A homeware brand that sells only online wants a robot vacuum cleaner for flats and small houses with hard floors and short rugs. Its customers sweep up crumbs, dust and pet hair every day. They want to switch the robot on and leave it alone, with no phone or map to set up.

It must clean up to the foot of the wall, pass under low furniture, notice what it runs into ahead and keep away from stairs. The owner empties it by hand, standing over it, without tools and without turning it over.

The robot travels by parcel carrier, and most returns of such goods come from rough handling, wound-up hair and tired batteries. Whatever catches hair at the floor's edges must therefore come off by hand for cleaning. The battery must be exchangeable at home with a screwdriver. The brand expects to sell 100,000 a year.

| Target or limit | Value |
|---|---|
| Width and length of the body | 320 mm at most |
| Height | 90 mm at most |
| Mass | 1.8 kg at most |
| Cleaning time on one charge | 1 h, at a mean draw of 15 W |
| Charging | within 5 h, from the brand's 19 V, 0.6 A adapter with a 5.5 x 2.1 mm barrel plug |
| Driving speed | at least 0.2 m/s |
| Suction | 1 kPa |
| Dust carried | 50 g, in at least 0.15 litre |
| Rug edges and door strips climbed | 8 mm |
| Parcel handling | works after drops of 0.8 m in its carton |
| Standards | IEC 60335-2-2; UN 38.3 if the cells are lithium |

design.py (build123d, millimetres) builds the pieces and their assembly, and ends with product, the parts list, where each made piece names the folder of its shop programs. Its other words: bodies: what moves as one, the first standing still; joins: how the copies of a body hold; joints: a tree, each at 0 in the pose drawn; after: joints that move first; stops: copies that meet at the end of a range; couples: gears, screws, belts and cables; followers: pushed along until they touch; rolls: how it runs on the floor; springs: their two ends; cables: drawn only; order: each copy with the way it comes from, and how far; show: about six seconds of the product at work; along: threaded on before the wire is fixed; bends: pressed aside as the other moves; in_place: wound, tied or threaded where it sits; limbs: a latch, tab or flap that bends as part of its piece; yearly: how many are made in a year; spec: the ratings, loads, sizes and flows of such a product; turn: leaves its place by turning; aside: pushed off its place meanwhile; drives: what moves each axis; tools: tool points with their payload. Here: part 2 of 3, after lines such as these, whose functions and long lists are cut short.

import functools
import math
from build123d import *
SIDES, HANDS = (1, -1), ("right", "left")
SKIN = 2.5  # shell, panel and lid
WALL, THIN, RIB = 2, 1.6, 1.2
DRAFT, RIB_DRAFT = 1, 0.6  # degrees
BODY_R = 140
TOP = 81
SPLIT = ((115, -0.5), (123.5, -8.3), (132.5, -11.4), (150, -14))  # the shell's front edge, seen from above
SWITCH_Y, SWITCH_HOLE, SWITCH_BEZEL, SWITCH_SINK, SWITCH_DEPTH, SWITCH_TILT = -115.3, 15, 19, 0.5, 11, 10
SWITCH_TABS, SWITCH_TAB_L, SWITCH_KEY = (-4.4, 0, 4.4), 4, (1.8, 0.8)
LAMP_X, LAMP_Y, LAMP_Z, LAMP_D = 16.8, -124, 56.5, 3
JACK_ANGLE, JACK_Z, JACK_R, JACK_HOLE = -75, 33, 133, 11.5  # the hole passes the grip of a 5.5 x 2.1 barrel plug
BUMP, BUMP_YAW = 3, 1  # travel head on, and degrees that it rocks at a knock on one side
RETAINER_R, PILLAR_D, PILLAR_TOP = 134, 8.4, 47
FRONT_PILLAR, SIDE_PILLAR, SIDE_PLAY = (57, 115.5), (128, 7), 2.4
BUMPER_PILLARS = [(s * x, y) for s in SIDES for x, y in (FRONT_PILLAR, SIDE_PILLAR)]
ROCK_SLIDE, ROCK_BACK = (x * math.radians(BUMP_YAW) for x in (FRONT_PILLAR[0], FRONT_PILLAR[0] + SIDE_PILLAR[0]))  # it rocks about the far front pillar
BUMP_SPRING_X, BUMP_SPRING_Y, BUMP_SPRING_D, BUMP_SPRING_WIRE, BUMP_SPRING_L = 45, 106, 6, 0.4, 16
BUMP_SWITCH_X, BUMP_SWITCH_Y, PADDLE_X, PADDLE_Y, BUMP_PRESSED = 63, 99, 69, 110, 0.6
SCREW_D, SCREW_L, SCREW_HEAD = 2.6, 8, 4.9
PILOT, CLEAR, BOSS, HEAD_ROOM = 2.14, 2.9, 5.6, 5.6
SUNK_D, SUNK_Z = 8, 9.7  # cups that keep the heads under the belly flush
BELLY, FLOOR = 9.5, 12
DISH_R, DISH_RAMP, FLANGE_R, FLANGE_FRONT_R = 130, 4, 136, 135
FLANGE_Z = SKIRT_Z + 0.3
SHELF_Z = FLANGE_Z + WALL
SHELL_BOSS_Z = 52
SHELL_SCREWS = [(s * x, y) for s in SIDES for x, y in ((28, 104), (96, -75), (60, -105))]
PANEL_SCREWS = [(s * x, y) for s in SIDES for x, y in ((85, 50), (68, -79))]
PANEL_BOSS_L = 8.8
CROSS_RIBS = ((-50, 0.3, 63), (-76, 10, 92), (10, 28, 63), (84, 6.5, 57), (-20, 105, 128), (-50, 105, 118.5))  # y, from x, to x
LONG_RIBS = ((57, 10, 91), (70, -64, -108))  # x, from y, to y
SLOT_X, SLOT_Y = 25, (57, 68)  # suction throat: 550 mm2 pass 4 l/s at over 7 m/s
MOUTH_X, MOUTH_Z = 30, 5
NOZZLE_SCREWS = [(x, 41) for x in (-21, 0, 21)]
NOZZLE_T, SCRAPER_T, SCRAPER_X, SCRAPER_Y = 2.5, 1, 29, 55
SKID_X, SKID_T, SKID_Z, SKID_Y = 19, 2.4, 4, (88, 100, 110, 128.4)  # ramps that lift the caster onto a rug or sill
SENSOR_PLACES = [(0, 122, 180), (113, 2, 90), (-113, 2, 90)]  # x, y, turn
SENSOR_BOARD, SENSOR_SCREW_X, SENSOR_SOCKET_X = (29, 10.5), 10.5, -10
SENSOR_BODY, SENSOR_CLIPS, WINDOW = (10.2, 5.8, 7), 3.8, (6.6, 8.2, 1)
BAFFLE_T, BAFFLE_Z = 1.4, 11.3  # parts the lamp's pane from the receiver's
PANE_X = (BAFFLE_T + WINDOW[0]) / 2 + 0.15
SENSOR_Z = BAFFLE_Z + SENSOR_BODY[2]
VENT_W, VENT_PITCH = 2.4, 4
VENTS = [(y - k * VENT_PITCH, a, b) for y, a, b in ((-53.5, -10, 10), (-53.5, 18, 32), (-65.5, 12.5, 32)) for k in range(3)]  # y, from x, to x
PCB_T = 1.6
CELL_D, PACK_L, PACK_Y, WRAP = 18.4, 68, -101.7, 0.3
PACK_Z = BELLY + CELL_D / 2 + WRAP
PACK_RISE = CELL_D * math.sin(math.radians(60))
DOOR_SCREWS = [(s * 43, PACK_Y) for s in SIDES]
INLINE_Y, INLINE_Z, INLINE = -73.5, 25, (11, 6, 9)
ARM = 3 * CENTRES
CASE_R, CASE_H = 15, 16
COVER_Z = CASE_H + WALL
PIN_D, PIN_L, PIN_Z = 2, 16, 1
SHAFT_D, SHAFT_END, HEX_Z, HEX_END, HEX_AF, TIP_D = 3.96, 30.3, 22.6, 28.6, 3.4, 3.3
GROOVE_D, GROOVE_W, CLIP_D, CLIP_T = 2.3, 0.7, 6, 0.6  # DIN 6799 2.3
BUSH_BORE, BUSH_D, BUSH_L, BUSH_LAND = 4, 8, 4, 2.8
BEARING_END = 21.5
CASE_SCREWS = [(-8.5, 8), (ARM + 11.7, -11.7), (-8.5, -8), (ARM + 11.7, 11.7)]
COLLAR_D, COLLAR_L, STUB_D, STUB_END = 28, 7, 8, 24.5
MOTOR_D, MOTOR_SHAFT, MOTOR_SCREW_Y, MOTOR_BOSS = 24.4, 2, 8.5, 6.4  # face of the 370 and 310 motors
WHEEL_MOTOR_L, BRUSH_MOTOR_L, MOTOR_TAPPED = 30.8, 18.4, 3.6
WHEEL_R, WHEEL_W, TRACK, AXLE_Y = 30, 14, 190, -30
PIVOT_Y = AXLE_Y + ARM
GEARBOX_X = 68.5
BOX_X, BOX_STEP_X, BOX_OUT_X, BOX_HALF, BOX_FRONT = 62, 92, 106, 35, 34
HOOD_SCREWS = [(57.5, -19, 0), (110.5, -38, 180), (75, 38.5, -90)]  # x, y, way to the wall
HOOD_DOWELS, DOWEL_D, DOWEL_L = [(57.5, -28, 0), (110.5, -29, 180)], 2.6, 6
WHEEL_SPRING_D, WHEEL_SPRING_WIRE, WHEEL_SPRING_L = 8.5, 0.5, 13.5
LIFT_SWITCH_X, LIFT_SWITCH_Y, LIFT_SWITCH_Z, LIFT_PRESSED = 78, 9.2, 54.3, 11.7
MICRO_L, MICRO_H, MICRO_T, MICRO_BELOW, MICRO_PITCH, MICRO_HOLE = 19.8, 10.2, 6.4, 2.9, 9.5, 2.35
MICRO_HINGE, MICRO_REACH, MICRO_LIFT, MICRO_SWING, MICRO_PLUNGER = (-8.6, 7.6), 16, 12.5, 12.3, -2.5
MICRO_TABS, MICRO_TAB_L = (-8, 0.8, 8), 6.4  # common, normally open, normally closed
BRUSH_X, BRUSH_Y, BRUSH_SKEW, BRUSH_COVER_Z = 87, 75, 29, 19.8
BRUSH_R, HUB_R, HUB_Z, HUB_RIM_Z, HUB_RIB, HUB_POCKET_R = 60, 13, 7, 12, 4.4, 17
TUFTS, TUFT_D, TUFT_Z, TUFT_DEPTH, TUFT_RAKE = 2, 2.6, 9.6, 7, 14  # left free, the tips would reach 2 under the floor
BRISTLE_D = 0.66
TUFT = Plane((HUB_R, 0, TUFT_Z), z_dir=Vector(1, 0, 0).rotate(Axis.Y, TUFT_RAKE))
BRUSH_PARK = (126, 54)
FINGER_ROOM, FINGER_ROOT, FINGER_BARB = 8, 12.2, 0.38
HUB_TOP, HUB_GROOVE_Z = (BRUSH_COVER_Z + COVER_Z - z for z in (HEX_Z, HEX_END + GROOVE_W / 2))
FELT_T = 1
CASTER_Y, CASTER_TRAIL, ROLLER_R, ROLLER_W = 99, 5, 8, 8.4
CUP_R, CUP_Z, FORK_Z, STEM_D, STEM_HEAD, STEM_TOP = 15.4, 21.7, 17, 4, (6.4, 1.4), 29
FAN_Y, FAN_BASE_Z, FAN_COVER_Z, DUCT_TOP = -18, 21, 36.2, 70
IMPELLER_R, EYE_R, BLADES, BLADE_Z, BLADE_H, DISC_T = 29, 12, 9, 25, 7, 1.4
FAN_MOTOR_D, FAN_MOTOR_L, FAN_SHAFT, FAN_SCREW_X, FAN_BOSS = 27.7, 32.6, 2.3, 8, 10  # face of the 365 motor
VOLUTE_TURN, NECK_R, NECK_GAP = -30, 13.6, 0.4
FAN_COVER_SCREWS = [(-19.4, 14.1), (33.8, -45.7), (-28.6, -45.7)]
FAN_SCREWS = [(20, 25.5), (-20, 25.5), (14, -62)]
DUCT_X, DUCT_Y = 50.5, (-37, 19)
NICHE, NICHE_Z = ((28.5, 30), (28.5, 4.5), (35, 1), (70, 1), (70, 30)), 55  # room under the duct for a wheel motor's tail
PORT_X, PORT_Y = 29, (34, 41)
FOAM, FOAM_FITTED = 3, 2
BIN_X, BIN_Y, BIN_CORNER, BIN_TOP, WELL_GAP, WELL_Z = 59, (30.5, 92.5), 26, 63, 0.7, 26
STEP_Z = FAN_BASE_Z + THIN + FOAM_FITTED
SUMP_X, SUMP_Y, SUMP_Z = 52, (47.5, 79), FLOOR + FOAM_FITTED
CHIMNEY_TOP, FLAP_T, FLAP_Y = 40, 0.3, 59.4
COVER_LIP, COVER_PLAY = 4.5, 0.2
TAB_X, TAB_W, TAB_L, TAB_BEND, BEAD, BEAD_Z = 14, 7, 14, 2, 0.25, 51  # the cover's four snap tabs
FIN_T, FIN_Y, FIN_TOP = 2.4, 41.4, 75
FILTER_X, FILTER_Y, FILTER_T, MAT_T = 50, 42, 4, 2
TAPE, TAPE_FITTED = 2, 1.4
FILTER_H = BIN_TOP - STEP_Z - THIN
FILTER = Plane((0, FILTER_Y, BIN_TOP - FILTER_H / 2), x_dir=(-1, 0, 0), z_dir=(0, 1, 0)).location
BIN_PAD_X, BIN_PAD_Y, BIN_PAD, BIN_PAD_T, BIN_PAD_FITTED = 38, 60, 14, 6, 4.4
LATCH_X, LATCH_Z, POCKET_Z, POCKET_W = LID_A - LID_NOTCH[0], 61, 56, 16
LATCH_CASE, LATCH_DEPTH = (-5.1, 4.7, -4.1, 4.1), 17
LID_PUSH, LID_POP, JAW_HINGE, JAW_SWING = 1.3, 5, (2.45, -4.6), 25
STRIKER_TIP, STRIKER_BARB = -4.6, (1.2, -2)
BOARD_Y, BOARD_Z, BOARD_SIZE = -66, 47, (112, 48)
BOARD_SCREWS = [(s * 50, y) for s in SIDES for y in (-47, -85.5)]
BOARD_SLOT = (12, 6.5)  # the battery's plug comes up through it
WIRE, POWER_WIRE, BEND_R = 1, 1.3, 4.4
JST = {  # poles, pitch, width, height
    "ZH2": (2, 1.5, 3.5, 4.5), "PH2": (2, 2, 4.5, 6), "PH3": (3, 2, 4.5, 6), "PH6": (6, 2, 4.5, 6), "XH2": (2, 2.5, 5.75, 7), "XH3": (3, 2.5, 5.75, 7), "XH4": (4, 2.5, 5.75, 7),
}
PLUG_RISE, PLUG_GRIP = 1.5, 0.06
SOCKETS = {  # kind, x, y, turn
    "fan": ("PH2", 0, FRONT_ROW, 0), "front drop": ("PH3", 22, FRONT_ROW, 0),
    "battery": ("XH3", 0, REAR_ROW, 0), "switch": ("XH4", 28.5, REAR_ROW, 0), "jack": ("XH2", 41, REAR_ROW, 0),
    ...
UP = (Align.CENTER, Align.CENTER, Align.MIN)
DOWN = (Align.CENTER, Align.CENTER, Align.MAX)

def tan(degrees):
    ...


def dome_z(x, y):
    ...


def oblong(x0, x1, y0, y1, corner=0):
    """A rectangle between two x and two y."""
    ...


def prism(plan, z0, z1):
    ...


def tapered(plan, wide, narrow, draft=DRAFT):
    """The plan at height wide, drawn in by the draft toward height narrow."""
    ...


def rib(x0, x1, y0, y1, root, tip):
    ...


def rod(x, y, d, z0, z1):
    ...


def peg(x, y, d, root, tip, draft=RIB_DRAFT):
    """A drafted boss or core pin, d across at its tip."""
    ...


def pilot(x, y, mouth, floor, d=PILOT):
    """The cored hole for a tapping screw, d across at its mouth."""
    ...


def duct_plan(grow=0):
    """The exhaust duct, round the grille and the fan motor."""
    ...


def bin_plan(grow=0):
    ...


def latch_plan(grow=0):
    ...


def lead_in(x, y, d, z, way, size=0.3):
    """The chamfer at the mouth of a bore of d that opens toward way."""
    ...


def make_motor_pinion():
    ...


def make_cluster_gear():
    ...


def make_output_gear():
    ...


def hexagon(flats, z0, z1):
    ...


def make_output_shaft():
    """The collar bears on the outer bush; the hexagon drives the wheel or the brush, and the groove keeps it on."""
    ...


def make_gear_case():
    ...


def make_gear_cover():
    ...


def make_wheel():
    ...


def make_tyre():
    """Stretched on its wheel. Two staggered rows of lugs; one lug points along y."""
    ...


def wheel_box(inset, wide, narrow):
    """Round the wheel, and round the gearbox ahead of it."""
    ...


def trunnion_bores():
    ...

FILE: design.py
def make_brush_hub(drilled=True):
    """Origin on the floor. Three fingers click into the shaft's groove, with barbs of 45 degrees: it pushes on and pulls off. The tuft holes are drilled."""
    flat, barb, groove, boss = HEX_AF / 2 + 0.05, TIP_D / 2 - FINGER_BARB, HUB_GROOVE_Z, FINGER_ROOM + 2.6
    low, rim = (HUB_R + (z - TUFT_Z) * tan(TUFT_RAKE) for z in (HUB_Z + 0.8, HUB_RIM_Z))
    with BuildPart() as finger:
        with BuildSketch(Plane.XZ):
            Polygon((flat, FINGER_ROOT), (flat + 1, FINGER_ROOT), (flat + 0.8, HUB_Z), (flat, HUB_Z), (flat, groove - 0.45), (barb, groove + 0.03), (barb, groove + 0.15), (flat, groove + 0.37), align=None)
        extrude(amount=1, both=True)
        add(tapered(oblong(0, 5, -0.9, 0.9), FINGER_ROOT, HUB_Z), mode=Mode.INTERSECT)
    with BuildPart() as hollow:
        add(peg(0, 0, 2 * low - 3, HUB_TOP, HUB_Z + THIN, TUFT_RAKE))
        with PolarLocations(0, TUFTS):
            add(rib(0, 2 * HUB_R, -HUB_RIB / 2, HUB_RIB / 2, HUB_Z, HUB_TOP), mode=Mode.SUBTRACT)
    with BuildPart() as hub:
        with BuildSketch(Plane.XZ):
            Polygon((0, HUB_Z), (low - 1.5, HUB_Z), (low, HUB_Z + 0.8), (rim, HUB_RIM_Z), (0, HUB_RIM_Z + rim * tan(TUFT_RAKE) - 0.4), align=None)
        revolve(axis=Axis.Z)
        add(hollow.part, mode=Mode.SUBTRACT)
        add(peg(0, 0, boss, HUB_Z + 1, HUB_TOP))
        add([peg(0, 0, FINGER_ROOM, HUB_Z, FINGER_ROOT, DRAFT), hexagon(2 * flat, 0, HUB_TOP), lead_in(0, 0, HEX_AF + 0.3, HUB_TOP, 1)], mode=Mode.SUBTRACT)
        with PolarLocations(0, 3, start_angle=90):
            add(finger.part)
        if drilled:
            with PolarLocations(0, TUFTS):
                add(Solid.make_cylinder(TUFT_D / 2, TUFT_DEPTH + 1, TUFT.offset(-TUFT_DEPTH)), mode=Mode.SUBTRACT)
    return hub.part


# ---------------------------------------------------------------- chassis

def gearbox_place(origin, along, shaft):
    return Plane(origin, x_dir=along, z_dir=shaft).location


WHEEL_BOXES = [gearbox_place((s * GEARBOX_X, PIVOT_Y, WHEEL_R), (0, -1, 0), (s, 0, 0)) for s in SIDES]
BRUSH_WAY = [Vector(-s * math.sin(math.radians(BRUSH_SKEW)), math.cos(math.radians(BRUSH_SKEW))) for s in SIDES]
BRUSH_BOXES = [gearbox_place(Vector(s * BRUSH_X, BRUSH_Y, BRUSH_COVER_Z + COVER_Z) - way * ARM, way, (0, 0, -1)) for s, way in zip(SIDES, BRUSH_WAY)]
GEARBOXES = WHEEL_BOXES + BRUSH_BOXES
BRUSH_MOUNTS = [tuple((box * Pos(*p)).position)[:2] for box, pair in zip(BRUSH_BOXES, (CASE_SCREWS[:2], CASE_SCREWS[2:])) for p in pair]
SWITCH_SCREWS = [(s * (BUMP_SWITCH_X - MICRO_PITCH / 2), BUMP_SWITCH_Y) for s in SIDES]
SENSORS = [Location((x, y, 0), turn) for x, y, turn in SENSOR_PLACES]


def battery_bay(depth):
    half, shoulder = CELL_D + 0.8 + depth, PACK_Z + 2.9 + depth * 0.27
    roof = PACK_Z + PACK_RISE + CELL_D / 2 + WRAP + 0.4 + depth
    crown = half - (roof - shoulder) * tan(30)
    with BuildPart() as bay:
        with BuildSketch(Plane.YZ.shift_origin((0, PACK_Y, 0))):
            Polygon((-half - 0.4, 0), (half + 0.4, 0), (half, shoulder), (crown, roof), (-crown, roof), (-half, shoulder), align=None)
        extrude(amount=PACK_L, both=True)
        add(tapered(oblong(-PACK_L / 2 - 1.4 - depth, PACK_L / 2 + 1.4 + depth, -140, -60), 0, 50), mode=Mode.INTERSECT)
        add(tapered(oblong(-9 - depth, 9 + depth, PACK_Y, INLINE_Y + 5.5 + depth), 0, INLINE_Z + depth))  # room for the pack's plug
    return bay.part


@functools.cache
def chassis_form(depth):
    """What lies under the chassis' underside, and up to that depth into it."""
    side_x, side_y = SIDE_PILLAR
    floor, rim = BELLY + (FLOOR - BELLY) * depth / WALL, DISH_R - 0.9 * depth
    foot, shelf, flank = BELLY - 1 + depth, FLANGE_Z + depth, FLANGE_Z - BELLY + 1 + depth / 2  # recesses in the front half slope at 45 degrees, to ride over edges
    with BuildPart() as form:
        with BuildSketch(Plane.XZ):
            Polygon((0, 0), (BODY_R, 0), (BODY_R, shelf), (rim + 0.6, shelf), (rim, FLOOR - 0.2 + 0.85 * depth), (DISH_R - DISH_RAMP - 0.2 * depth, floor), (0, floor), align=None)
        revolve(axis=Axis.Z)
        for s in SIDES:  # shelves for the bumper's pillars, springs and switches, and pockets for the brush hubs
            add(tapered(oblong(s * (30 - flank), s * (74 + flank), 94 - flank, BODY_R + flank, 2 + flank), foot, shelf, 45))
            add(tapered(oblong(s * (side_x - SIDE_PLAY - 6.6 - depth), s * (BODY_R + 5), side_y - BUMP - 7.5 - depth, side_y + 8.5 + depth, 4 + depth), 0, shelf))
            add(peg(s * BRUSH_X, BRUSH_Y, 2 * HUB_POCKET_R + depth, foot, shelf, 45))
        add(peg(0, CASTER_Y, 2 * (CUP_R + depth), 0, CUP_Z + depth, DRAFT))
        add(battery_bay(depth))
        add([peg(x, y, HEAD_ROOM + 1.5 * depth, 0, SHELL_BOSS_Z - WALL + depth) for x, y in SHELL_SCREWS])
        add([peg(x, y, 3.6 + 1.5 * depth, 0, BOARD_Z - 11 + depth) for x, y in BOARD_SCREWS])
        add([peg(s * x, y, 3 + 1.5 * depth, 0, WHEEL_R - 11 + depth) for s in SIDES for x, y, _ in HOOD_SCREWS + HOOD_DOWELS])
        add([peg(x, y, HEAD_ROOM + 1.5 * depth, 0, BRUSH_COVER_Z - WALL + depth) for x, y in BRUSH_MOUNTS])
        add([peg(x, y, SUNK_D + 0.3 + 1.6 * depth, 0, SUNK_Z + WALL + depth) for x, y in NOZZLE_SCREWS + DOOR_SCREWS])
    return form.part


def plenum_plan(grow):
    """The passage from the bin's outlet to the fan's eye."""
    with BuildSketch() as plan:
        side = ((14, FAN_Y - 16), (27, -10), (27, 28), (30.5, 32), (30.5, 43))
        Polygon(*side, *[(-x, y) for x, y in side[::-1]], align=None)
        if grow:
            offset(amount=grow, kind=Kind.INTERSECTION)
    return plan.sketch


def chassis_side():
    """What stands on the right half of the floor: ribs, wheel box, the brush drive's socket, spring trough and switch peg."""
    x, y, half = BUMP_SPRING_X, BUMP_SPRING_Y, BUMP_SPRING_D / 2 + 0.25
    with BuildPart() as side:
        add([rib(a, b, v - 0.7, v + 0.7, FLOOR, FLOOR + 3) for v, a, b in CROSS_RIBS] + [rib(u - 0.7, u + 0.7, a, b, FLOOR, FLOOR + 3) for u, a, b in LONG_RIBS])
        add(wheel_box(0, FLOOR, WHEEL_R))
        for ex, ey, turn in HOOD_SCREWS + HOOD_DOWELS:
            add(peg(ex, ey, BOSS, FLOOR, WHEEL_R))
            add(rib(0, 5.5, -0.8, 0.8, FLOOR, WHEEL_R - 1).moved(Location((ex, ey, 0), turn)))
        add(wheel_box(WALL, WHEEL_R, FLOOR), mode=Mode.SUBTRACT)
        add([pilot(ex, ey, WHEEL_R, WHEEL_R - 8.5) for ex, ey, _ in HOOD_SCREWS] + trunnion_bores(), mode=Mode.SUBTRACT)
        add([cut for ex, ey, _ in HOOD_DOWELS for cut in (pilot(ex, ey, WHEEL_R, WHEEL_R - 8.5, DOWEL_D + 0.1), lead_in(ex, ey, DOWEL_D + 0.1, WHEEL_R, 1, 0.4))], mode=Mode.SUBTRACT)
        stub = (BRUSH_BOXES[0] * Pos(0, 0, BEARING_END - 0.4)).position
        add(peg(stub.X, stub.Y, STUB_D + 3.4, FLOOR, stub.Z))
        add([peg(stub.X, stub.Y, STUB_D + 0.1, stub.Z, FLOOR), lead_in(stub.X, stub.Y, STUB_D + 0.2, stub.Z, 1)], mode=Mode.SUBTRACT)
        add(rib(x - half - 1.4, x + half + 1.4, y - 1.5, y + BUMP_SPRING_L + 1.5, SHELF_Z, SHELF_Z + BUMP_SPRING_D))
        add(rib(x - half, x + half, y - 0.04, y + BUMP_SPRING_L + 0.04, SHELF_Z + BUMP_SPRING_D, SHELF_Z), mode=Mode.SUBTRACT)
        add(rib(x - 1.3, x + 1.3, y + 1, y + BUMP_SPRING_L + 3, SHELF_Z + BUMP_SPRING_D, SHELF_Z), mode=Mode.SUBTRACT)
        add(peg(BUMP_SWITCH_X + MICRO_PITCH / 2, BUMP_SWITCH_Y, MICRO_HOLE - 0.25, SHELF_Z, SHELF_Z + 3, DRAFT))
    return side.part


def sensor_seat():
    w, d = SENSOR_BODY[0] / 2 + 0.4, SENSOR_BODY[1] / 2 + 0.4
    with BuildPart() as seat:
        add(rib(-w - 1.3, w + 1.3, -d - 1.3, d + 1.3, FLOOR, SENSOR_Z))
        add(peg(SENSOR_SCREW_X, 0, BOSS, FLOOR, SENSOR_Z))
        add(rib(w, SENSOR_SCREW_X, -1.5, 1.5, FLOOR, SENSOR_Z))
    return seat.part


def make_chassis():
    right, seat = chassis_side(), sensor_seat()
    w, d = SENSOR_BODY[0] / 2 + 0.4, SENSOR_BODY[1] / 2 + 0.4
    with BuildPart() as rim:  # upstand inside the skirt
        add(peg(0, 0, 2 * FLANGE_R - 0.4, SHELF_Z, SHELF_Z + 5))
        add(peg(0, 0, 2 * FLANGE_R - 3.4, SHELF_Z + 5, SHELF_Z), mode=Mode.SUBTRACT)
        add(tapered(oblong(-150, 150, -150, -16), SHELF_Z, 30), mode=Mode.INTERSECT)
    with BuildPart() as bracket:  # the charging socket is clamped in it by its nut
        add(rib(JACK_R - WALL - 0.16, JACK_R + 0.16, -11, 11, SHELF_Z, JACK_Z + 5))
        add([rib(JACK_R - 5.8, JACK_R - 1, s * 9.2, s * 10.8, SHELF_Z, JACK_Z - 5) for s in SIDES])
        add(rib(JACK_R - 4, JACK_R + 2, -4.1, 4.1, JACK_Z + 6, JACK_Z), mode=Mode.SUBTRACT)
        with Locations(Location((JACK_R, 0, JACK_Z), (0, 90, 0))):
            Cylinder(4.03, 8, mode=Mode.SUBTRACT)
    with BuildPart() as plenum:
        add(tapered(plenum_plan(WALL), FLOOR, FAN_BASE_Z, RIB_DRAFT))
        add(tapered(plenum_plan(0), FAN_BASE_Z, FLOOR, RIB_DRAFT), mode=Mode.SUBTRACT)
    with BuildSketch() as outline:  # narrower where the bumper rocks
        Circle(FLANGE_R)
        add(oblong(-150, 150, -150, SPLIT[-1][1]), mode=Mode.INTERSECT)
        Circle(FLANGE_FRONT_R)
    with BuildPart() as skid:
        with BuildSketch(Plane.YZ):
            Polygon(*zip(SKID_Y, (BELLY + 0.2, SKID_Z, SKID_Z, FLOOR - 0.3)), (SKID_Y[0], FLOOR - 0.3), align=None)
        extrude(amount=SKID_T, both=True)
        add(rib(-SKID_T / 2, SKID_T / 2, 0, BODY_R, FLOOR, 0), mode=Mode.INTERSECT)
    with BuildPart() as chassis:
        add(chassis_form(WALL))
        add(prism(outline.sketch, 0, TOP), mode=Mode.INTERSECT)
        add([right, right.mirror(Plane.YZ), rim.part, bracket.part.rotate(Axis.Z, JACK_ANGLE), *[seat.moved(place) for place in SENSORS]])
        add(plenum.part)
        add([peg(x, y, BOSS, FLOOR, FAN_BASE_Z) for x, y in FAN_SCREWS] + [peg(x, y, BOSS, FLOOR, SUNK_Z + SCREW_L + 2.3) for x, y in NOZZLE_SCREWS + DOOR_SCREWS])
        add([peg(x, y, BOSS, BOARD_Z - 10, BOARD_Z) for x, y in BOARD_SCREWS] + [peg(0, CASTER_Y, STEM_D + 3.2, CUP_Z + 1, STEM_TOP)])
        add(rib(-0.7, 0.7, CROSS_RIBS[0][0], FAN_Y - 17, FLOOR, FLOOR + 3))
        add(chassis_form(0), mode=Mode.SUBTRACT)
        add([peg(x, y, BOSS - 1, FLANGE_Z, BELLY + 0.3, DRAFT) for x, y in SWITCH_SCREWS])
        add([skid.part.moved(Pos(s * SKID_X, 0, 0)) for s in SIDES])
        # openings
        with BuildSketch(Plane.XY.offset(BELLY)):
            add(oblong(-SLOT_X, SLOT_X, *SLOT_Y, 2))
            for s in SIDES:
                add(oblong(s * (BOX_X + 2.5), s * (BOX_STEP_X - 2.5), AXLE_Y - CASE_R, PIVOT_Y - 2))
                add(oblong(s * (TRACK - WHEEL_W - 4) / 2, s * (BOX_OUT_X - 2.5), AXLE_Y - WHEEL_R, AXLE_Y + WHEEL_R + 2))
                add([oblong(s * a, s * b, y - VENT_W / 2, y + VENT_W / 2, 1) for y, a, b in VENTS])  # for the beeper's sound and the board's heat
        extrude(amount=FLOOR - BELLY, mode=Mode.SUBTRACT)
        with BuildSketch(Plane.XY.offset(FLANGE_Z)):
            for s in SIDES:
                x, y = FRONT_PILLAR
                with Locations((s * x, y - BUMP / 2)):  # its ends are the bumper's stops
                    RectangleRounded(PILLAR_D + 0.6, PILLAR_D + BUMP + 0.04, PILLAR_D / 2 - 0.1)
                x, y = SIDE_PILLAR  # free sideways and forward; the rear edge ends the rocking
                add(oblong(s * (x - PILLAR_D / 2 - SIDE_PLAY), s * (BODY_R + 5), y - PILLAR_D / 2 - ROCK_BACK, y + PILLAR_D / 2 + SIDE_PLAY, 2))
                with Locations((s * BRUSH_X, BRUSH_Y)):
                    Circle(BUSH_D / 2 + 2.1)
        extrude(amount=WALL, mode=Mode.SUBTRACT)
        for place in SENSORS:
            add(rib(-w - 0.1, w + 0.1, -d - 0.1, d + 0.1, SENSOR_Z, BELLY).moved(place), mode=Mode.SUBTRACT)
            add(prism(oblong(-BAFFLE_T / 2, BAFFLE_T / 2, -d - 0.5, d + 0.5), BELLY, BAFFLE_Z).moved(place))
            for s in SIDES:
                add(prism(oblong(s * BAFFLE_T / 2, s * (2 * PANE_X - BAFFLE_T / 2), -WINDOW[1] / 2 - 0.15, WINDOW[1] / 2 + 0.15, 1), BELLY, BELLY + WINDOW[2]).moved(place), mode=Mode.SUBTRACT)
            add(pilot(SENSOR_SCREW_X, 0, SENSOR_Z, BELLY + 1.3).moved(place), mode=Mode.SUBTRACT)
        with Locations((0, INLINE_Y, INLINE_Z)):
            Box(INLINE[0] + 0.2, INLINE[1] + 0.2, WALL, align=UP, mode=Mode.SUBTRACT)
        # holes
        add([rod(x, y, CLEAR, BELLY, SHELL_BOSS_Z) for x, y in SHELL_SCREWS + BRUSH_MOUNTS]
            + [pilot(x, y, FAN_BASE_Z, FLOOR) for x, y in FAN_SCREWS]
            + [pilot(x, y, SUNK_Z + WALL, SUNK_Z + SCREW_L + 0.7) for x, y in NOZZLE_SCREWS + DOOR_SCREWS]
            + [pilot(x, y, BOARD_Z, BOARD_Z - 8.5) for x, y in BOARD_SCREWS]
            + [pilot(x, y, SHELF_Z, BELLY + 1.5, 1.8) for x, y in SWITCH_SCREWS]
            + [rod(0, CASTER_Y, STEM_D + 0.2, CUP_Z, STEM_TOP)], mode=Mode.SUBTRACT)
        add(lead_in(0, CASTER_Y, STEM_D + 0.2, STEM_TOP, 1), mode=Mode.SUBTRACT)
    return chassis.part


def head_rooms(places, face):
    """The counterbores and holes of screws that go in from below."""
    return [cut for p in places for cut in (peg(*p, HEAD_ROOM - 0.2, face, SUNK_Z, DRAFT), rod(*p, CLEAR, SUNK_Z, SUNK_Z + WALL))]


def make_battery_door():
    half = CELL_D + 1
    with BuildPart() as door:
        with BuildSketch(Plane.XY.offset(BELLY - WALL)):
            add(oblong(-PACK_L / 2 - 3, PACK_L / 2 + 3, PACK_Y - half - 1.5, PACK_Y + half + 1.5, 2))
            add(oblong(-11, 11, PACK_Y, INLINE_Y + 7.5, 2))
            add(oblong(-DOOR_SCREWS[0][0] - 5.5, DOOR_SCREWS[0][0] + 5.5, PACK_Y - 5.5, PACK_Y + 5.5, 4))
        extrude(amount=WALL)
        chamfer(door.edges().group_by(Axis.Z)[0], 1.2)  # it skids when the nose is high on a sill
        add([peg(*p, SUNK_D, BELLY, SUNK_Z + WALL, DRAFT) for p in DOOR_SCREWS])
        add(head_rooms(DOOR_SCREWS, BELLY - WALL), mode=Mode.SUBTRACT)
        with BuildSketch(Plane.XY.offset(BELLY - WALL)):  # grip grooves
            with Locations((0, PACK_Y)):
                with GridLocations(5, 0, 13, 1):
                    SlotOverall(30, 2, rotation=90)
        extrude(amount=0.5, mode=Mode.SUBTRACT)
        add(prism(oblong(-8.5, 8.5, INLINE_Y + 3.8, INLINE_Y + 5.1), BELLY, BELLY + 2))  # locating tongue
    return door.part


def make_nozzle():
    """Clamps the scraper, and brings the mouth down to the floor with a ramp all round."""
    y, under = NOZZLE_SCREWS[0][1], BELLY - NOZZLE_T
    with BuildPart() as nozzle:
        with BuildSketch(Plane.XY.offset(under)):
            add(oblong(-MOUTH_X - 8, MOUTH_X + 8, y - 8, SLOT_Y[1] + 8, 7))
        extrude(amount=NOZZLE_T)
        chamfer(nozzle.edges().group_by(Axis.Z)[0], 1.2)
        add(tapered(oblong(-MOUTH_X - 5.5, MOUTH_X + 5.5, SCRAPER_Y - 6.5, SLOT_Y[1] + 5.5, 5), under, MOUTH_Z, 60))
        with BuildSketch(Plane.XY.offset(under)):  # cored behind the lip
            add(oblong(-MOUTH_X - 3.6, MOUTH_X + 3.6, SCRAPER_Y - 10, SLOT_Y[1] + 3.6, 3.6))
            add(oblong(-MOUTH_X - THIN, MOUTH_X + THIN, 0, SLOT_Y[1] + THIN, THIN), mode=Mode.SUBTRACT)
            add(oblong(-BODY_R, BODY_R, 0, SCRAPER_Y - 1), mode=Mode.SUBTRACT)
        extrude(amount=NOZZLE_T, mode=Mode.SUBTRACT)
        add([prism(oblong(s * (MOUTH_X + THIN), s * BODY_R, SCRAPER_Y, SCRAPER_Y + 2), BELLY - 0.85 * SCRAPER_T, BELLY) for s in SIDES], mode=Mode.SUBTRACT)  # drains of the coring
        add(tapered(oblong(-MOUTH_X, MOUTH_X, SCRAPER_Y - 1.5, SLOT_Y[1], 0.5), MOUTH_Z, BELLY), mode=Mode.SUBTRACT)
        add(prism(oblong(-SCRAPER_X - 0.3, SCRAPER_X + 0.3, y - 6.3, SCRAPER_Y), BELLY - 0.85 * SCRAPER_T, BELLY), mode=Mode.SUBTRACT)
        add([peg(*p, SUNK_D, BELLY - SCRAPER_T, SUNK_Z + WALL, DRAFT) for p in NOZZLE_SCREWS])
        add(head_rooms(NOZZLE_SCREWS, under), mode=Mode.SUBTRACT)
    return nozzle.part


def make_scraper():
    y, under = NOZZLE_SCREWS[0][1] - 6, BELLY - SCRAPER_T
    with BuildPart() as scraper:
        with BuildSketch(Plane.YZ):
            Polygon((y, BELLY), (y, under), (SCRAPER_Y - 1.2, under), (SCRAPER_Y + 1.5, 0.5), (SCRAPER_Y + 2.5, 0.5), (SCRAPER_Y, BELLY), align=None)
        extrude(amount=SCRAPER_X, both=True)
        add([rod(*p, SUNK_D + 0.3, 0, BELLY) for p in NOZZLE_SCREWS], mode=Mode.SUBTRACT)
    return scraper.part


def make_sensor_window():
    with BuildPart() as window:
        with BuildSketch():
            RectangleRounded(*WINDOW[:2], 1)
        extrude(amount=WINDOW[2])
    return window.part


def make_felt_washer():
    with BuildPart() as washer:
        Cylinder(BUSH_D / 2 + 1.8, FELT_T, align=UP)
        Cylinder(BUSH_BORE / 2, FELT_T, align=UP, mode=Mode.SUBTRACT)
    return washer.part


# ---------------------------------------------------------------- blower

def about_fan(plan):
    return plan.rotate(Axis((0, FAN_Y, 0), (0, 0, 1)), VOLUTE_TURN)


def volute_plan(grow=0):
    """A two-centre spiral that ends in the outlet pocket on the right."""
    with BuildSketch() as plan:
        with BuildLine():
            small, large, end = IMPELLER_R + 3.5 + grow, IMPELLER_R + 8 + grow, FAN_Y + 31 + grow
            tongue = (15 - grow, FAN_Y + math.sqrt(small**2 - (16.5 - grow) ** 2))
            ThreePointArc(tongue, (-1.5, FAN_Y + small), (-1.5 - small, FAN_Y))
            ThreePointArc((-1.5 - small, FAN_Y), (3, FAN_Y - large), (3 + large, FAN_Y))
            Polyline((3 + large, FAN_Y), (3 + large, end), (tongue[0], end), tongue)
        make_face()
    return about_fan(plan.sketch)


def make_fan_housing():
    floor = FAN_BASE_Z + THIN
    with BuildPart() as housing:
        with BuildSketch(Plane.XY.offset(FAN_BASE_Z)):
            add(volute_plan(WALL))
            add([plenum_plan(WALL + 0.5), oblong(-PORT_X - 5, PORT_X + 5, PORT_Y[0] - 4.5, PORT_Y[1] + 5, 3)])
            x, y = FAN_SCREWS[2]
            add(oblong(x - 4, x + 4, y - 4, y + 10, 3.5))
            with Locations(*FAN_COVER_SCREWS):
                Circle(BOSS / 2 + 0.3)
            with Locations(*FAN_SCREWS):
                Circle(CLEAR / 2, mode=Mode.SUBTRACT)
            add(oblong(-PORT_X, PORT_X, *PORT_Y, 2), mode=Mode.SUBTRACT)
        extrude(amount=THIN)
        add(tapered(volute_plan(WALL - 0.1), floor, FAN_COVER_Z, RIB_DRAFT))
        add([peg(x, y, BOSS, floor, FAN_COVER_Z) for x, y in FAN_COVER_SCREWS])
        add(tapered(volute_plan(0.15), FAN_COVER_Z, floor, RIB_DRAFT), mode=Mode.SUBTRACT)
        add([pilot(x, y, FAN_COVER_Z, floor + 1) for x, y in FAN_COVER_SCREWS], mode=Mode.SUBTRACT)
        add(rod(0, FAN_Y, 2 * (NECK_R + NECK_GAP), FAN_BASE_Z, floor), mode=Mode.SUBTRACT)
    return housing.part


def niches(grow=0):
    with BuildSketch() as plan:
        Polygon(*NICHE, align=None)
        if grow:
            offset(amount=grow, kind=Kind.INTERSECTION)
    right = tapered(plan.sketch, FAN_COVER_Z, NICHE_Z + grow)
    return [right, right.mirror(Plane.YZ)]


def make_fan_cover():
    """Carries the motor, and leads the air past it up to the grille."""
    top = FAN_COVER_Z + WALL
    with BuildSketch() as outlet:
        add(oblong(15.5, IMPELLER_R + 10.5, FAN_Y + 5, FAN_Y + 30.5))
        with Locations((0, FAN_Y)):
            Circle(IMPELLER_R + 1, mode=Mode.SUBTRACT)
    with BuildSketch() as spigot:
        add(volute_plan(0))
        add(volute_plan(-RIB), mode=Mode.SUBTRACT)
        add(about_fan(oblong(-60, 10, -70, 30)), mode=Mode.INTERSECT)
    with BuildPart() as duct:
        add(tapered(duct_plan(0.35), DUCT_TOP, top, RIB_DRAFT))
        add(niches(WALL), mode=Mode.SUBTRACT)
    with BuildPart() as cover:
        with BuildSketch(Plane.XY.offset(FAN_COVER_Z)):
            add([volute_plan(WALL), duct_plan(WALL + 0.1)])
            with Locations(*FAN_COVER_SCREWS):
                Circle(BOSS / 2 + 0.3)
        extrude(amount=WALL)
        add(tapered(duct_plan(WALL + 0.1), top, DUCT_TOP, RIB_DRAFT))
        add([duct.part, *niches()], mode=Mode.SUBTRACT)
        add(prism(spigot.sketch, FAN_COVER_Z - 1.5, FAN_COVER_Z))
        add(prism(about_fan(outlet.sketch), FAN_COVER_Z, top), mode=Mode.SUBTRACT)
        add([rod(*p, CLEAR, FAN_COVER_Z, top) for p in FAN_COVER_SCREWS], mode=Mode.SUBTRACT)
        add([rod(0, FAN_Y, FAN_BOSS + 0.1, FAN_COVER_Z, top)] + [rod(s * FAN_SCREW_X, FAN_Y, 2.8, FAN_COVER_Z, top) for s in SIDES], mode=Mode.SUBTRACT)
        add(rib(-1.6, 1.6, DUCT_Y[0] - 4, DUCT_Y[0] + 2, DUCT_TOP, DUCT_TOP - WIRE - 0.2), mode=Mode.SUBTRACT)  # the motor's leads; the foam closes on them
    return cover.part


def make_impeller():
    """Backward-curved blades, for turning anticlockwise seen from above."""
    plate = BLADE_Z + BLADE_H
    root, middle, tip = [Vector(r, 0).rotate(Axis.Z, -angle) for r, angle in ((EYE_R + 2.3, 0), (21, 27), (IMPELLER_R - 0.9, 46))]
    with BuildSketch() as blade:
        with BuildLine() as spine:
            ThreePointArc(root, middle, tip)
        SlotArc(spine.edge(), 1.3)
    with BuildPart() as impeller:
        add(rod(0, 0, 2 * IMPELLER_R, plate, plate + DISC_T))
        add(peg(0, 0, 5.6, plate, BLADE_Z + 2, 2))
        with PolarLocations(0, BLADES):
            add(tapered(blade.sketch, plate, BLADE_Z))
        add([rod(0, 0, FAN_SHAFT - 0.06, BLADE_Z, plate + DISC_T), lead_in(0, 0, FAN_SHAFT - 0.06, plate + DISC_T, 1)], mode=Mode.SUBTRACT)
    return impeller.part


def make_impeller_shroud():
    with BuildPart() as shroud:
        add(rod(0, 0, 2 * IMPELLER_R, BLADE_Z - DISC_T, BLADE_Z))
        add(rod(0, 0, 2 * EYE_R + 3.3, BLADE_Z, BLADE_Z + 0.8))  # centres it between the blades for welding
        add(rod(0, 0, 2 * NECK_R, FAN_BASE_Z, BLADE_Z))  # runs in the housing's inlet, so that little air leaks back
        add([rod(0, 0, 2 * EYE_R + 0.8, 0, TOP), lead_in(0, 0, 2 * EYE_R + 0.8, FAN_BASE_Z, -1, 0.5)], mode=Mode.SUBTRACT)
    return shroud.part


def gasket(outside, inside):
    with BuildPart() as foam:
        with BuildSketch():
            add(outside)
            add(inside, mode=Mode.SUBTRACT)
        extrude(amount=FOAM)
    return foam.part


def make_duct_gasket():
    return gasket(duct_plan(3.1), duct_plan(-0.9))


def make_inlet_gasket():
    return gasket(oblong(-SLOT_X - 5, SLOT_X + 5, SLOT_Y[0] - 5, SLOT_Y[1] + 5, 6), oblong(-SLOT_X - 0.2, SLOT_X + 0.2, SLOT_Y[0] - 0.2, SLOT_Y[1] + 0.2, 2))


def make_outlet_gasket():
    return gasket(oblong(-PORT_X - 4, PORT_X + 4, PORT_Y[0] - 3.5, PORT_Y[1] + 4, 4), oblong(-PORT_X - 0.2, PORT_X + 0.2, PORT_Y[0] - 0.2, PORT_Y[1] + 0.2, 2))


# ---------------------------------------------------------------- bin

@functools.cache
def bin_form(depth):
    with BuildPart() as form:
        add(tapered(bin_plan(-depth), BIN_TOP, STEP_Z + depth))
        add(tapered(oblong(depth - SUMP_X, SUMP_X - depth, SUMP_Y[0] + depth, SUMP_Y[1] - depth, 6 - depth), STEP_Z + WALL, SUMP_Z + depth))
        add(tapered(oblong(-SLOT_X - depth, SLOT_X + depth, SLOT_Y[0] - depth, SLOT_Y[1] + depth, 2 + depth), SUMP_Z, CHIMNEY_TOP - THIN + depth), mode=Mode.SUBTRACT)
    return form.part


def beads(inset, z, way, length):
    """Ridges on the bin's long walls or the cover's tabs, whose face lies inset from the bin's outside; way 1 stands inward."""
    face = inset + (BIN_TOP - z) * tan(DRAFT)
    with BuildPart() as ridges:
        for y, inward in zip(BIN_Y, SIDES):
            with BuildSketch(*[Plane.YZ.offset(s * TAB_X - length / 2) for s in SIDES]):
                with Locations((y + inward * (face + way * (BEAD - 0.6)), z)):
                    Circle(0.6)
            extrude(amount=length)
    return ridges.part


def make_dust_bin():
    floor = STEP_Z + THIN
    with BuildPart() as guides:  # the filter slides between them
        for s in SIDES:
            add(rib(s * (FILTER_X - 3), s * BIN_X, FILTER_Y - 2.1, FILTER_Y - 0.1, floor - 0.5, BIN_TOP - 1))
            add(rib(s * (FILTER_X - 3), s * BIN_X, FILTER_Y + FILTER_T + 0.1, FILTER_Y + FILTER_T + 2.1, floor - 0.5, BIN_TOP - 1))
        add(bin_form(THIN / 2), mode=Mode.INTERSECT)
    with BuildPart() as dust_bin:
        add(bin_form(0))
        add(bin_form(THIN), mode=Mode.SUBTRACT)
        add([guides.part, beads(THIN, BEAD_Z, 1, TAB_W)])
        add(rib(-FIN_T / 2, FIN_T / 2, BIN_Y[0] + 0.9, FIN_Y, floor - 0.5, FIN_TOP))  # stands through the cover, to lift the bin by
        add([prism(oblong(s * FIN_T, s * PORT_X, *PORT_Y, 2), STEP_Z, floor) for s in SIDES], mode=Mode.SUBTRACT)
        add(prism(oblong(1 - SLOT_X, SLOT_X - 1, FLAP_Y, SLOT_Y[1] - 0.6, 2), CHIMNEY_TOP - THIN, CHIMNEY_TOP), mode=Mode.SUBTRACT)
    return dust_bin.part


def make_bin_cover():
    """The beads on its tabs click under those of the bin, so that its grip lifts both."""
    inset, low = THIN + COVER_PLAY, BIN_TOP - COVER_LIP
    with BuildPart() as lip:
        add(tapered(bin_plan(-inset), BIN_TOP, low))
        add(tapered(bin_plan(-inset - 1.4), low, BIN_TOP), mode=Mode.SUBTRACT)
        add(tapered(oblong(-BIN_X, BIN_X, FILTER_Y - 2.6, FILTER_Y + FILTER_T + 2.6), low, BIN_TOP), mode=Mode.SUBTRACT)
        add(tapered(oblong(-TAB_X - TAB_W / 2 - 2, TAB_X + TAB_W / 2 + 2, 0, BODY_R), low, BIN_TOP), mode=Mode.SUBTRACT)
    with BuildPart() as cover:
        add(prism(bin_plan(), BIN_TOP, BIN_TOP + THIN))
        add(lip.part)
        for y, inward in zip(BIN_Y, SIDES):
            add([tapered(oblong(s * TAB_X - TAB_W / 2, s * TAB_X + TAB_W / 2, y + inward * inset, y + inward * (inset + 1.4)), BIN_TOP, BIN_TOP - TAB_L) for s in SIDES])
        add(beads(inset, BEAD_Z - 0.9, -1, TAB_W - 1))
        add(rib(-16, 16, 55.2, 56.8, BIN_TOP + THIN, BIN_TOP + 9))  # grip
        add(tapered(oblong(0.2 - FIN_T / 2, FIN_T / 2 - 0.2, BIN_Y[0] - 1, FIN_Y - 0.1), low, BIN_TOP + THIN), mode=Mode.SUBTRACT)
    return cover.part


def make_bin_pad():
    """Firmer than the gaskets: it presses the bin onto them, and gives when the lid is pushed."""
    with BuildPart() as pad:
        with BuildSketch():
            RectangleRounded(BIN_PAD, BIN_PAD, 2)
        extrude(amount=BIN_PAD_T)
    return pad.part


def make_inlet_flap():
    """Glued along its rear edge; the air lifts it, and it falls shut when the fan stops."""
    with BuildPart() as flap:
        extrude(oblong(-SLOT_X - 1, SLOT_X + 1, SLOT_Y[0] - 1, SLOT_Y[1] + 1, 2), FLAP_T)
    return flap.part


def filter_slab(gap):
    """The bin's section at the filter, less a gap at floor, walls and cover."""
    with BuildPart() as slab:
        add(tapered(oblong(-BIN_X - 2, BIN_X + 2, gap - FILTER_H / 2, FILTER_H / 2 - gap), FILTER_T, 0))
        add(tapered(bin_plan(-THIN - gap + 2 * tan(DRAFT)), BIN_TOP + 2, STEP_Z).moved(FILTER.inverse()), mode=Mode.INTERSECT)
    return slab.part


def make_filter_frame():
    high = FILTER_H - 2 * TAPE_FITTED
    with BuildPart() as frame:
        add(filter_slab(TAPE_FITTED))
        add(tapered(oblong(-10, 10, high / 2 - THIN, high / 2 - 0.1), FILTER_T, FILTER_T + 7))  # pull tab
        with Locations((0, 0, FILTER_T - MAT_T)):
            Box(2 * FILTER_X - 3.6, high - 3.4, MAT_T, align=UP, mode=Mode.SUBTRACT)
        with BuildSketch():
            with GridLocations((2 * FILTER_X - 6) / 4, 0, 4, 1):
                RectangleRounded((2 * FILTER_X - 6) / 4 - 2, high - 6.4, 1.5)
        extrude(amount=FILTER_T, mode=Mode.SUBTRACT)
    return frame.part


def make_filter_tape():
    """Foam tape round the frame's rim: it seals on floor, walls and cover, and grips when the bin is tipped."""
    with BuildPart() as tape:
        add(filter_slab(TAPE_FITTED - TAPE))
        add(filter_slab(TAPE_FITTED), mode=Mode.SUBTRACT)
    return tape.part


def make_filter_mat():
    """An open non-woven of class G4, which takes about 70 Pa at 2 m/s."""
    with BuildPart() as mat:
        with BuildSketch():
            RectangleRounded(2 * FILTER_X - 3.8, FILTER_H - 2 * TAPE_FITTED - 3.6, 1)
        extrude(amount=MAT_T)
    return mat.part

# ---------------------------------------------------------------- boards and springs

def make_main_board():
    with BuildPart() as board:
        with BuildSketch():
            Rectangle(*BOARD_SIZE)
            with Locations(*[(x, y - BOARD_Y) for x, y in BOARD_SCREWS]):
                Circle(1.4, mode=Mode.SUBTRACT)
            with Locations((0, INLINE_Y - BOARD_Y)):
                RectangleRounded(*BOARD_SLOT, 1, mode=Mode.SUBTRACT)
        extrude(amount=PCB_T)
    return board.part


def make_sensor_board():
    with BuildPart() as board:
        with BuildSketch():
            Rectangle(*SENSOR_BOARD)
            with Locations((SENSOR_SCREW_X, 0)):
                Circle(1.4, mode=Mode.SUBTRACT)
            with GridLocations(0, SENSOR_CLIPS, 1, 2):
                Circle(1.25, mode=Mode.SUBTRACT)
        extrude(amount=PCB_T)
    return board.part


def coil(outside, wire, length):
    with BuildPart() as spring:
        Cylinder(outside / 2, length, align=UP)
        Cylinder(outside / 2 - wire, length, align=UP, mode=Mode.SUBTRACT)
    return spring.part


def make_wheel_spring():
    return coil(WHEEL_SPRING_D, WHEEL_SPRING_WIRE, WHEEL_SPRING_L)


def make_bumper_spring():
    return coil(BUMP_SPRING_D, BUMP_SPRING_WIRE, BUMP_SPRING_L)


# ---------------------------------------------------------------- bought parts

def screw(d, length, head_d, head_h, point):
    """A cross-recessed pan head screw; origin under the head."""
    with BuildPart() as part:
        with BuildSketch(Plane.XZ):
            Polygon((0, -length), (d / 2 - point / 2, -length), (d / 2, point - length), (d / 2, 0), (head_d / 2, 0), (head_d / 2, head_h / 2), (head_d / 3, head_h), (0, head_h), align=None)
        revolve(axis=Axis.Z)
        with Locations((0, 0, head_h)):
            with PolarLocations(0, 2, angular_range=180):
                Box(d, d / 4, head_h / 2, align=DOWN, mode=Mode.SUBTRACT)
    return part.part


def tapping_screw(length):
    return screw(SCREW_D, length, SCREW_HEAD, 2.16, 2.08)


def make_gear_pin():
    with BuildPart() as pin:
        Cylinder(PIN_D / 2, PIN_L, align=UP)
        chamfer(pin.edges().filter_by(GeomType.CIRCLE), 0.2)
    return pin.part


def make_wheel_clip():
    with BuildPart() as clip:
        with BuildSketch():
            Circle(CLIP_D / 2)
            Circle(GROOVE_D / 2, mode=Mode.SUBTRACT)
            Rectangle(CLIP_D, 0.85 * GROOVE_D, align=(Align.MIN, Align.CENTER), mode=Mode.SUBTRACT)
        extrude(amount=CLIP_T)
    return clip.part


def make_bush():
    with BuildPart() as bush:
        Cylinder(BUSH_D / 2, BUSH_L, align=UP)
        Cylinder(BUSH_BORE / 2, 3 * BUSH_L, mode=Mode.SUBTRACT)
        chamfer(bush.edges().filter_by(GeomType.CIRCLE), 0.2)
    return bush.part


def motor(d, length, shaft, boss, holes, thread, tabs=3):
    """A brushed can motor; its face lies on z = 0."""
    with BuildPart() as can:
        Cylinder(d / 2, length - 3, align=DOWN)
        fillet(can.faces().sort_by(Axis.Z)[-1].edges(), 0.9)
        Cylinder(d / 2 - 0.5, length, align=DOWN)
        add(rod(0, 0, boss, -length - 1.5, 1.6))
        with Locations((-d / 3, 0, -length), (d / 3, 0, -length)):
            Box(0.5, 2.4, tabs, align=DOWN)
        add([rod(0, 0, shaft + 0.04, -length - 2, 2)] + [rod(x, y, thread, -MOTOR_TAPPED, 0) for x, y in holes], mode=Mode.SUBTRACT)
    return can.part


def rotor(length, shaft, reach, magnet=False):
    with BuildPart() as part:
        add(rod(0, 0, shaft, -length - (6.8 if magnet else 1), reach))
        chamfer(part.edges().sort_by(Axis.Z)[-1], 0.2)
        if magnet:
            add(rod(0, 0, 12, -length - 6.8, -length - 4))
    return part.part


def make_encoder():
    """The Hall board on the wheel motor's tail."""
    z = -WHEEL_MOTOR_L - 1.5
    with BuildPart() as board:
        add(rod(0, 0, MOTOR_D - 0.6, z - PCB_T, z))
        with Locations((6, 6, z - PCB_T), (6, -6, z - PCB_T)):
            Box(3, 3, 3.5, align=DOWN)
        add(rod(0, 0, 4, z - PCB_T, z), mode=Mode.SUBTRACT)
    return board.part


def make_battery():
    r = CELL_D / 2 + WRAP
    cells = [(-CELL_D / 2, 0), (CELL_D / 2, 0), (0, PACK_RISE)]
    with BuildPart() as pack:
        with BuildSketch(Plane.YZ):
            Polygon(*cells, align=None)
            offset(amount=r)
        extrude(amount=PACK_L / 2, both=True)
        fillet(pack.faces().filter_by(Axis.X).edges(), 1)
    return pack.part


def make_rocker_body():
    r, panel = SWITCH_HOLE / 2 - 0.1, SKIN - SWITCH_SINK
    with BuildPart() as body:
        Cylinder(SWITCH_BEZEL / 2, 1.8, align=UP)
        fillet(body.edges().group_by(Axis.Z)[-1], 1.2)
        Cylinder(r, SWITCH_DEPTH, align=DOWN)
        Box(SWITCH_KEY[0], r + SWITCH_KEY[1], 4, align=(Align.CENTER, Align.MIN, Align.MAX))
        with BuildSketch(Plane.XZ):  # sprung wings that snap behind the shell
            Polygon((r + 0.6, -panel - 0.15), (-r - 0.6, -panel - 0.15), (0.5 - r, 2 - SWITCH_DEPTH), (r - 0.5, 2 - SWITCH_DEPTH), align=None)
        extrude(amount=2, both=True)
        Sphere(6.8, mode=Mode.SUBTRACT)
        with Locations(*[(0, y, -SWITCH_DEPTH) for y in SWITCH_TABS]):
            Box(2.8, 0.8, SWITCH_TAB_L, align=DOWN)
    return body.part


def make_rocker():
    with BuildPart() as rocker:
        Sphere(6.7)
        split(bisect_by=Plane.XY.offset(-3))
        with Locations((0, 0, 23.2)):
            Cylinder(20, 20, rotation=(0, 90, 0), mode=Mode.SUBTRACT)  # hollow for the finger
        fillet([e for e in rocker.edges() if e.center().Z > 3 and e.geom_type != GeomType.CIRCLE], 0.8)
    return rocker.part


def make_latch_case():
    """A push-push latch; origin on its mouth. Its spring and heart cam are not drawn."""
    floor = POCKET_Z - LATCH_Z
    with BuildPart() as case:
        add([prism(latch_plan(), -LATCH_DEPTH, 0), prism(latch_plan(0.9), floor, floor + 1)])
        with BuildSketch(Plane.YZ):  # sprung wings that snap under the pocket's floor
            y, z = LATCH_CASE[3], floor - SKIN - 0.05
            Polygon((y + 0.7, z), (-y - 0.7, z), (0.2 - y, z - 6), (y - 0.2, z - 6), align=None)
        extrude(amount=2, both=True)
        add(prism(latch_plan(-1.1), STRIKER_TIP - 5 - LID_PUSH, 0), mode=Mode.SUBTRACT)
    return case.part


def make_latch_slider():
    x0 = LATCH_CASE[0] + 1.2
    with BuildPart() as slider:
        add(prism(latch_plan(-1.2), STRIKER_TIP - 5, STRIKER_TIP))
        with BuildSketch(Plane.XZ):
            Polygon((x0, STRIKER_TIP), (x0 + 1.4, STRIKER_TIP), (x0 + 1.4, -1.2), (x0 + 0.4, 0), (x0, 0), align=None)
        extrude(amount=LATCH_CASE[3] - 1.2, both=True)
        with Locations((JAW_HINGE[0], 0, JAW_HINGE[1])):
            Cylinder(0.9, 4.8, rotation=(90, 0, 0), mode=Mode.SUBTRACT)
    return slider.part


def make_latch_jaw():
    """The case holds it shut over the striker's barb; it springs open as the slider comes out."""
    (x, z), hook = JAW_HINGE, STRIKER_BARB[1] + 0.02
    with BuildPart() as jaw:
        with BuildSketch(Plane.XZ):
            Polygon((x - 0.6, z), (x + 0.6, z), (x + 1.1, z + 2), (x + 1.1, 0), (1.1, 0), (0.25, hook + 0.8), (0.25, hook), (x - 0.9, hook), align=None)
            with Locations(JAW_HINGE):
                Circle(0.85)
        extrude(amount=2.3, both=True)
    return jaw.part


def make_lamp():
    with BuildPart() as lamp:
        Cylinder(LAMP_D / 2, 5.16, align=UP)
        fillet(lamp.edges().sort_by(Axis.Z)[-1], 1.35)
        Cylinder(1.9, 1, align=UP)
        with GridLocations(2.54, 0, 2, 1):
            Box(0.5, 0.5, 4, align=DOWN)
    return lamp.part


def make_jack():
    """For a barrel plug of 5.5 x 2.1."""
    with BuildPart() as jack:
        Cylinder(5, 1.5, align=UP)
        Cylinder(4, 8, align=DOWN)
        add(rod(0, 0, 5.7, -7, 2), mode=Mode.SUBTRACT)
        add(rod(0, 0, 2, -7, 0.5))
        with Locations((0, -2, -8), (0, 2, -8)):
            Box(2, 0.5, 3, align=DOWN)
    return jack.part


def make_jack_nut():
    with BuildPart() as nut:
        add(hexagon(13, 0, 4))
        Cylinder(4, 10, mode=Mode.SUBTRACT)
    return nut.part


def make_micro_case():
    top = MICRO_H - MICRO_BELOW
    with BuildPart() as case:
        with Locations((0, top - MICRO_H / 2, MICRO_T / 2)):
            Box(MICRO_L, MICRO_H, MICRO_T)
        chamfer(case.edges().filter_by(Axis.Z), 0.4)
        add([rod(s * MICRO_PITCH / 2, 0, MICRO_HOLE, 0, MICRO_T) for s in SIDES], mode=Mode.SUBTRACT)
        with Locations((MICRO_PLUNGER, top - 1.4, MICRO_T / 2)):
            Box(2.9, 2.8, 2.1, mode=Mode.SUBTRACT)
        with Locations((*MICRO_HINGE, MICRO_T / 2)):
            Cylinder(0.65, 3.8, mode=Mode.SUBTRACT)
    return case.part


def make_micro_lever():
    under = (MICRO_PLUNGER - MICRO_HINGE[0]) * tan(MICRO_LIFT) + MICRO_HINGE[1] - 0.1
    foot = MICRO_H - MICRO_BELOW - 1
    with BuildPart() as lever:
        with Locations(Location((*MICRO_HINGE, MICRO_T / 2), (0, 0, MICRO_LIFT))):
            Cylinder(0.6, 3.6)
            with Locations((MICRO_REACH / 2, 0, 0)):
                Box(MICRO_REACH, 0.3, 3.6)
        with Locations(Location((MICRO_PLUNGER, (under + foot) / 2, MICRO_T / 2), (90, 0, 0))):
            Cylinder(1, under - foot)
    return lever.part


def make_micro_terminals():
    with BuildPart() as tabs:
        with Locations(*[(x, -MICRO_BELOW - MICRO_TAB_L / 2, MICRO_T / 2) for x in MICRO_TABS]):
            Box(0.5, MICRO_TAB_L, 3.2)
    return tabs.part


def make_drop_sensor():
    """An infrared lamp and a phototransistor side by side; origin on the board."""
    with BuildPart() as sensor:
        Box(SENSOR_BODY[0], SENSOR_BODY[1], SENSOR_BODY[2] - 2, align=DOWN)
        Box(1.2, SENSOR_BODY[1], SENSOR_BODY[2], align=DOWN)
        with GridLocations(5.5, 0, 2, 1):
            Cylinder(1.5, SENSOR_BODY[2], align=DOWN)
        with GridLocations(0, SENSOR_CLIPS, 1, 2):
            Box(1.4, 1.4, PCB_T + 0.8, align=UP)
    return sensor.part


def socket(poles, pitch, width, height):
    with BuildPart() as part:
        Box(pitch * (poles + 0.95), width, height, align=UP)
        with Locations((0, 0, PLUG_RISE)):
            Box(pitch * (poles + 0.4), width - 1.1, height, align=UP, mode=Mode.SUBTRACT)
            Box(1.2, width, height, align=(Align.CENTER, Align.MIN, Align.MIN), mode=Mode.SUBTRACT)  # keyway
    return part.part


def plug(poles, pitch, width, height):
    with BuildPart() as part:
        with Locations((0, 0, PLUG_RISE)):
            Box(pitch * (poles + 0.4), width - 1.1 + PLUG_GRIP, height, align=UP)
            Box(1, width / 2, height, align=(Align.CENTER, Align.MIN, Align.MIN))
        with Locations((0, 0, PLUG_RISE + height)):
            Box(pitch * (poles + 0.9), width - 1.1, 1, align=DOWN)
    return part.part


def make_pack_socket():
    """In the roof of the battery bay, open downward."""
    with BuildPart() as part:
        Box(*INLINE, align=UP)
        Box(INLINE[0] + 2, INLINE[1] + 2, 1, align=UP)
        with BuildSketch(Plane.XZ):  # sprung wings that snap over the roof
            x, z = INLINE[0] / 2, WALL + 1.1
            Polygon((-x - 0.6, z), (x + 0.6, z), (x - 0.2, INLINE[2]), (0.2 - x, INLINE[2]), align=None)
        extrude(amount=1.5, both=True)
        Box(INLINE[0] - 2, INLINE[1] - 2, 6, align=UP, mode=Mode.SUBTRACT)
    return part.part


def make_pack_plug():
    with BuildPart() as part:
        with Locations((0, 0, 6)):
            Box(INLINE[0] - 2, INLINE[1] - 2 + PLUG_GRIP, 9, align=DOWN)
    return part.part


def make_tuft():
    """A stapled bundle of straight nylon bristles, raked down by its hole and flexed where the floor holds its tips up; origin as the hub's."""
    with BuildPart() as tuft:
        add(Solid.make_cylinder(TUFT_D / 2 + 0.045, TUFT_DEPTH + 4, TUFT.offset(-TUFT_DEPTH)))
        for k in range(-3, 4):
            start = TUFT.offset(2).origin + (0, 0.24 * k, 0.45 * (-1) ** k)
            way = Vector(BRUSH_R - 0.5, 0, BRISTLE_D / 2).rotate(Axis.Z, 1.3 * k) - start
            add(Solid.make_cylinder(BRISTLE_D / 2, way.length, Plane(start, z_dir=way)))
    return tuft.part


# ---------------------------------------------------------------- places

FLIP = Rot(180, 0, 0)
BOARD_TOP = BOARD_Z + PCB_T
BRUSHES = [Location((s * BRUSH_X, BRUSH_Y, 0), turn) for s, turn in zip(SIDES, BRUSH_PARK)]
AXLES = [box * Pos(ARM, 0, 0) for box in WHEEL_BOXES]
OUTPUTS = AXLES + [brush * Pos(0, 0, BRUSH_COVER_Z + COVER_Z) * FLIP for brush in BRUSHES]
BUMP_SWITCHES = [Location((s * BUMP_SWITCH_X, BUMP_SWITCH_Y, SHELF_Z + (1 - s) * MICRO_T / 2), (0, 90 - 90 * s, 0)) for s in SIDES]
LIFT_SWITCHES = [Plane((s * LIFT_SWITCH_X - MICRO_T / 2, LIFT_SWITCH_Y, LIFT_SWITCH_Z), x_dir=(0, -1, 0), z_dir=(1, 0, 0)).location for s in SIDES]
MICROS = BUMP_SWITCHES + LIFT_SWITCHES
PRESSED = (BUMP_PRESSED, BUMP_PRESSED, LIFT_PRESSED, LIFT_PRESSED)  # degrees, as each lever stands
FAN_MOTOR = Pos(0, FAN_Y, FAN_COVER_Z + WALL) * FLIP
ROLLER = Location((0, CASTER_Y - CASTER_TRAIL, ROLLER_R), (0, 90, 0))
PACK_SOCKET = Pos(0, INLINE_Y, INLINE_Z - 1)
SENSOR_NAMES = ("front sensor", "right sensor", "left sensor")
PLUGS = {name: (kind, Location((x, y, BOARD_TOP), turn)) for name, (kind, x, y, turn) in SOCKETS.items()}
PLUGS |= {name: ("PH3", place * Location((SENSOR_SOCKET_X, 0, SENSOR_Z + PCB_T), 90)) for name, place in zip(SENSOR_NAMES, SENSORS)}


def plugs_of(kind):
    return [name for name in PLUGS if PLUGS[name][0] == kind]


SCREWS = {  # 2.6 x 8, by what they hold
    "right wheel gearbox": [WHEEL_BOXES[0] * Pos(*p, COVER_Z) for p in CASE_SCREWS],
    "left wheel gearbox": [WHEEL_BOXES[1] * Pos(*p, COVER_Z) for p in CASE_SCREWS],
    "right brush gearbox": [BRUSH_BOXES[0] * Pos(*p, COVER_Z) for p in CASE_SCREWS[2:]],
    "left brush gearbox": [BRUSH_BOXES[1] * Pos(*p, COVER_Z) for p in CASE_SCREWS[:2]],
    **{f"{hand} wheel cover": [Pos(s * x, y, WHEEL_R + WALL) for x, y, _ in HOOD_SCREWS] for s, hand in zip(SIDES, HANDS)},
    "fan cover": [Pos(*p, FAN_COVER_Z + WALL) for p in FAN_COVER_SCREWS],
    "blower": [Pos(*p, FAN_BASE_Z + THIN) for p in FAN_SCREWS],
    "sensors": [place * Pos(SENSOR_SCREW_X, 0, SENSOR_Z + PCB_T) for place in SENSORS],
    "board": [Pos(*p, BOARD_TOP) for p in BOARD_SCREWS],
    "nozzle": [Pos(*p, SUNK_Z) * FLIP for p in NOZZLE_SCREWS],
    "door": [Pos(*p, SUNK_Z) * FLIP for p in DOOR_SCREWS],
    "panel": [Pos(x, y, dome_z(x, y) - PANEL_BOSS_L - SKIN) * FLIP for x, y in PANEL_SCREWS],
    "shell": [Pos(*p, SHELL_BOSS_Z - WALL) * FLIP for p in SHELL_SCREWS],
    "bumper": [Pos(*p, PILLAR_TOP - WALL) * FLIP for p in BUMPER_PILLARS],
}

if __name__ == "__main__":
    gear_case, gear_cover, pinion, cluster, output_gear, shaft = make_gear_case(), make_gear_cover(), make_motor_pinion(), make_cluster_gear(), make_output_gear(), make_output_shaft()
    wheel, tyre, clip, brush_hub, tuft, felt = make_wheel(), make_tyre(), make_wheel_clip(), make_brush_hub(), make_tuft(), make_felt_washer()
    wheel_spring, bumper_spring, pin, bush, lamp = make_wheel_spring(), make_bumper_spring(), make_gear_pin(), make_bush(), make_lamp()
    latch_case, latch_slider, latch_jaw, bin_pad = make_latch_case(), make_latch_slider(), make_latch_jaw(), make_bin_pad()
    motor_holes = [(0, s * MOTOR_SCREW_Y) for s in SIDES]
    wheel_motor, wheel_rotor, encoder = motor(MOTOR_D, WHEEL_MOTOR_L, MOTOR_SHAFT, MOTOR_BOSS, motor_holes, 2, 1.5), rotor(WHEEL_MOTOR_L, MOTOR_SHAFT, 8, True), make_encoder()
    brush_motor, brush_rotor = motor(MOTOR_D, BRUSH_MOTOR_L, MOTOR_SHAFT, MOTOR_BOSS, motor_holes, 2), rotor(BRUSH_MOTOR_L, MOTOR_SHAFT, 8)
    fan_motor = motor(FAN_MOTOR_D, FAN_MOTOR_L, FAN_SHAFT, FAN_BOSS, [(s * FAN_SCREW_X, 0) for s in SIDES], 2.5)
    micro_case, micro_lever, micro_terminals = make_micro_case(), make_micro_lever(), make_micro_terminals()
    sensor_board, drop_sensor, window = make_sensor_board(), make_drop_sensor(), make_sensor_window()
    sockets, plugs = {kind: socket(*sizes) for kind, sizes in JST.items()}, {kind: plug(*sizes) for kind, sizes in JST.items()}
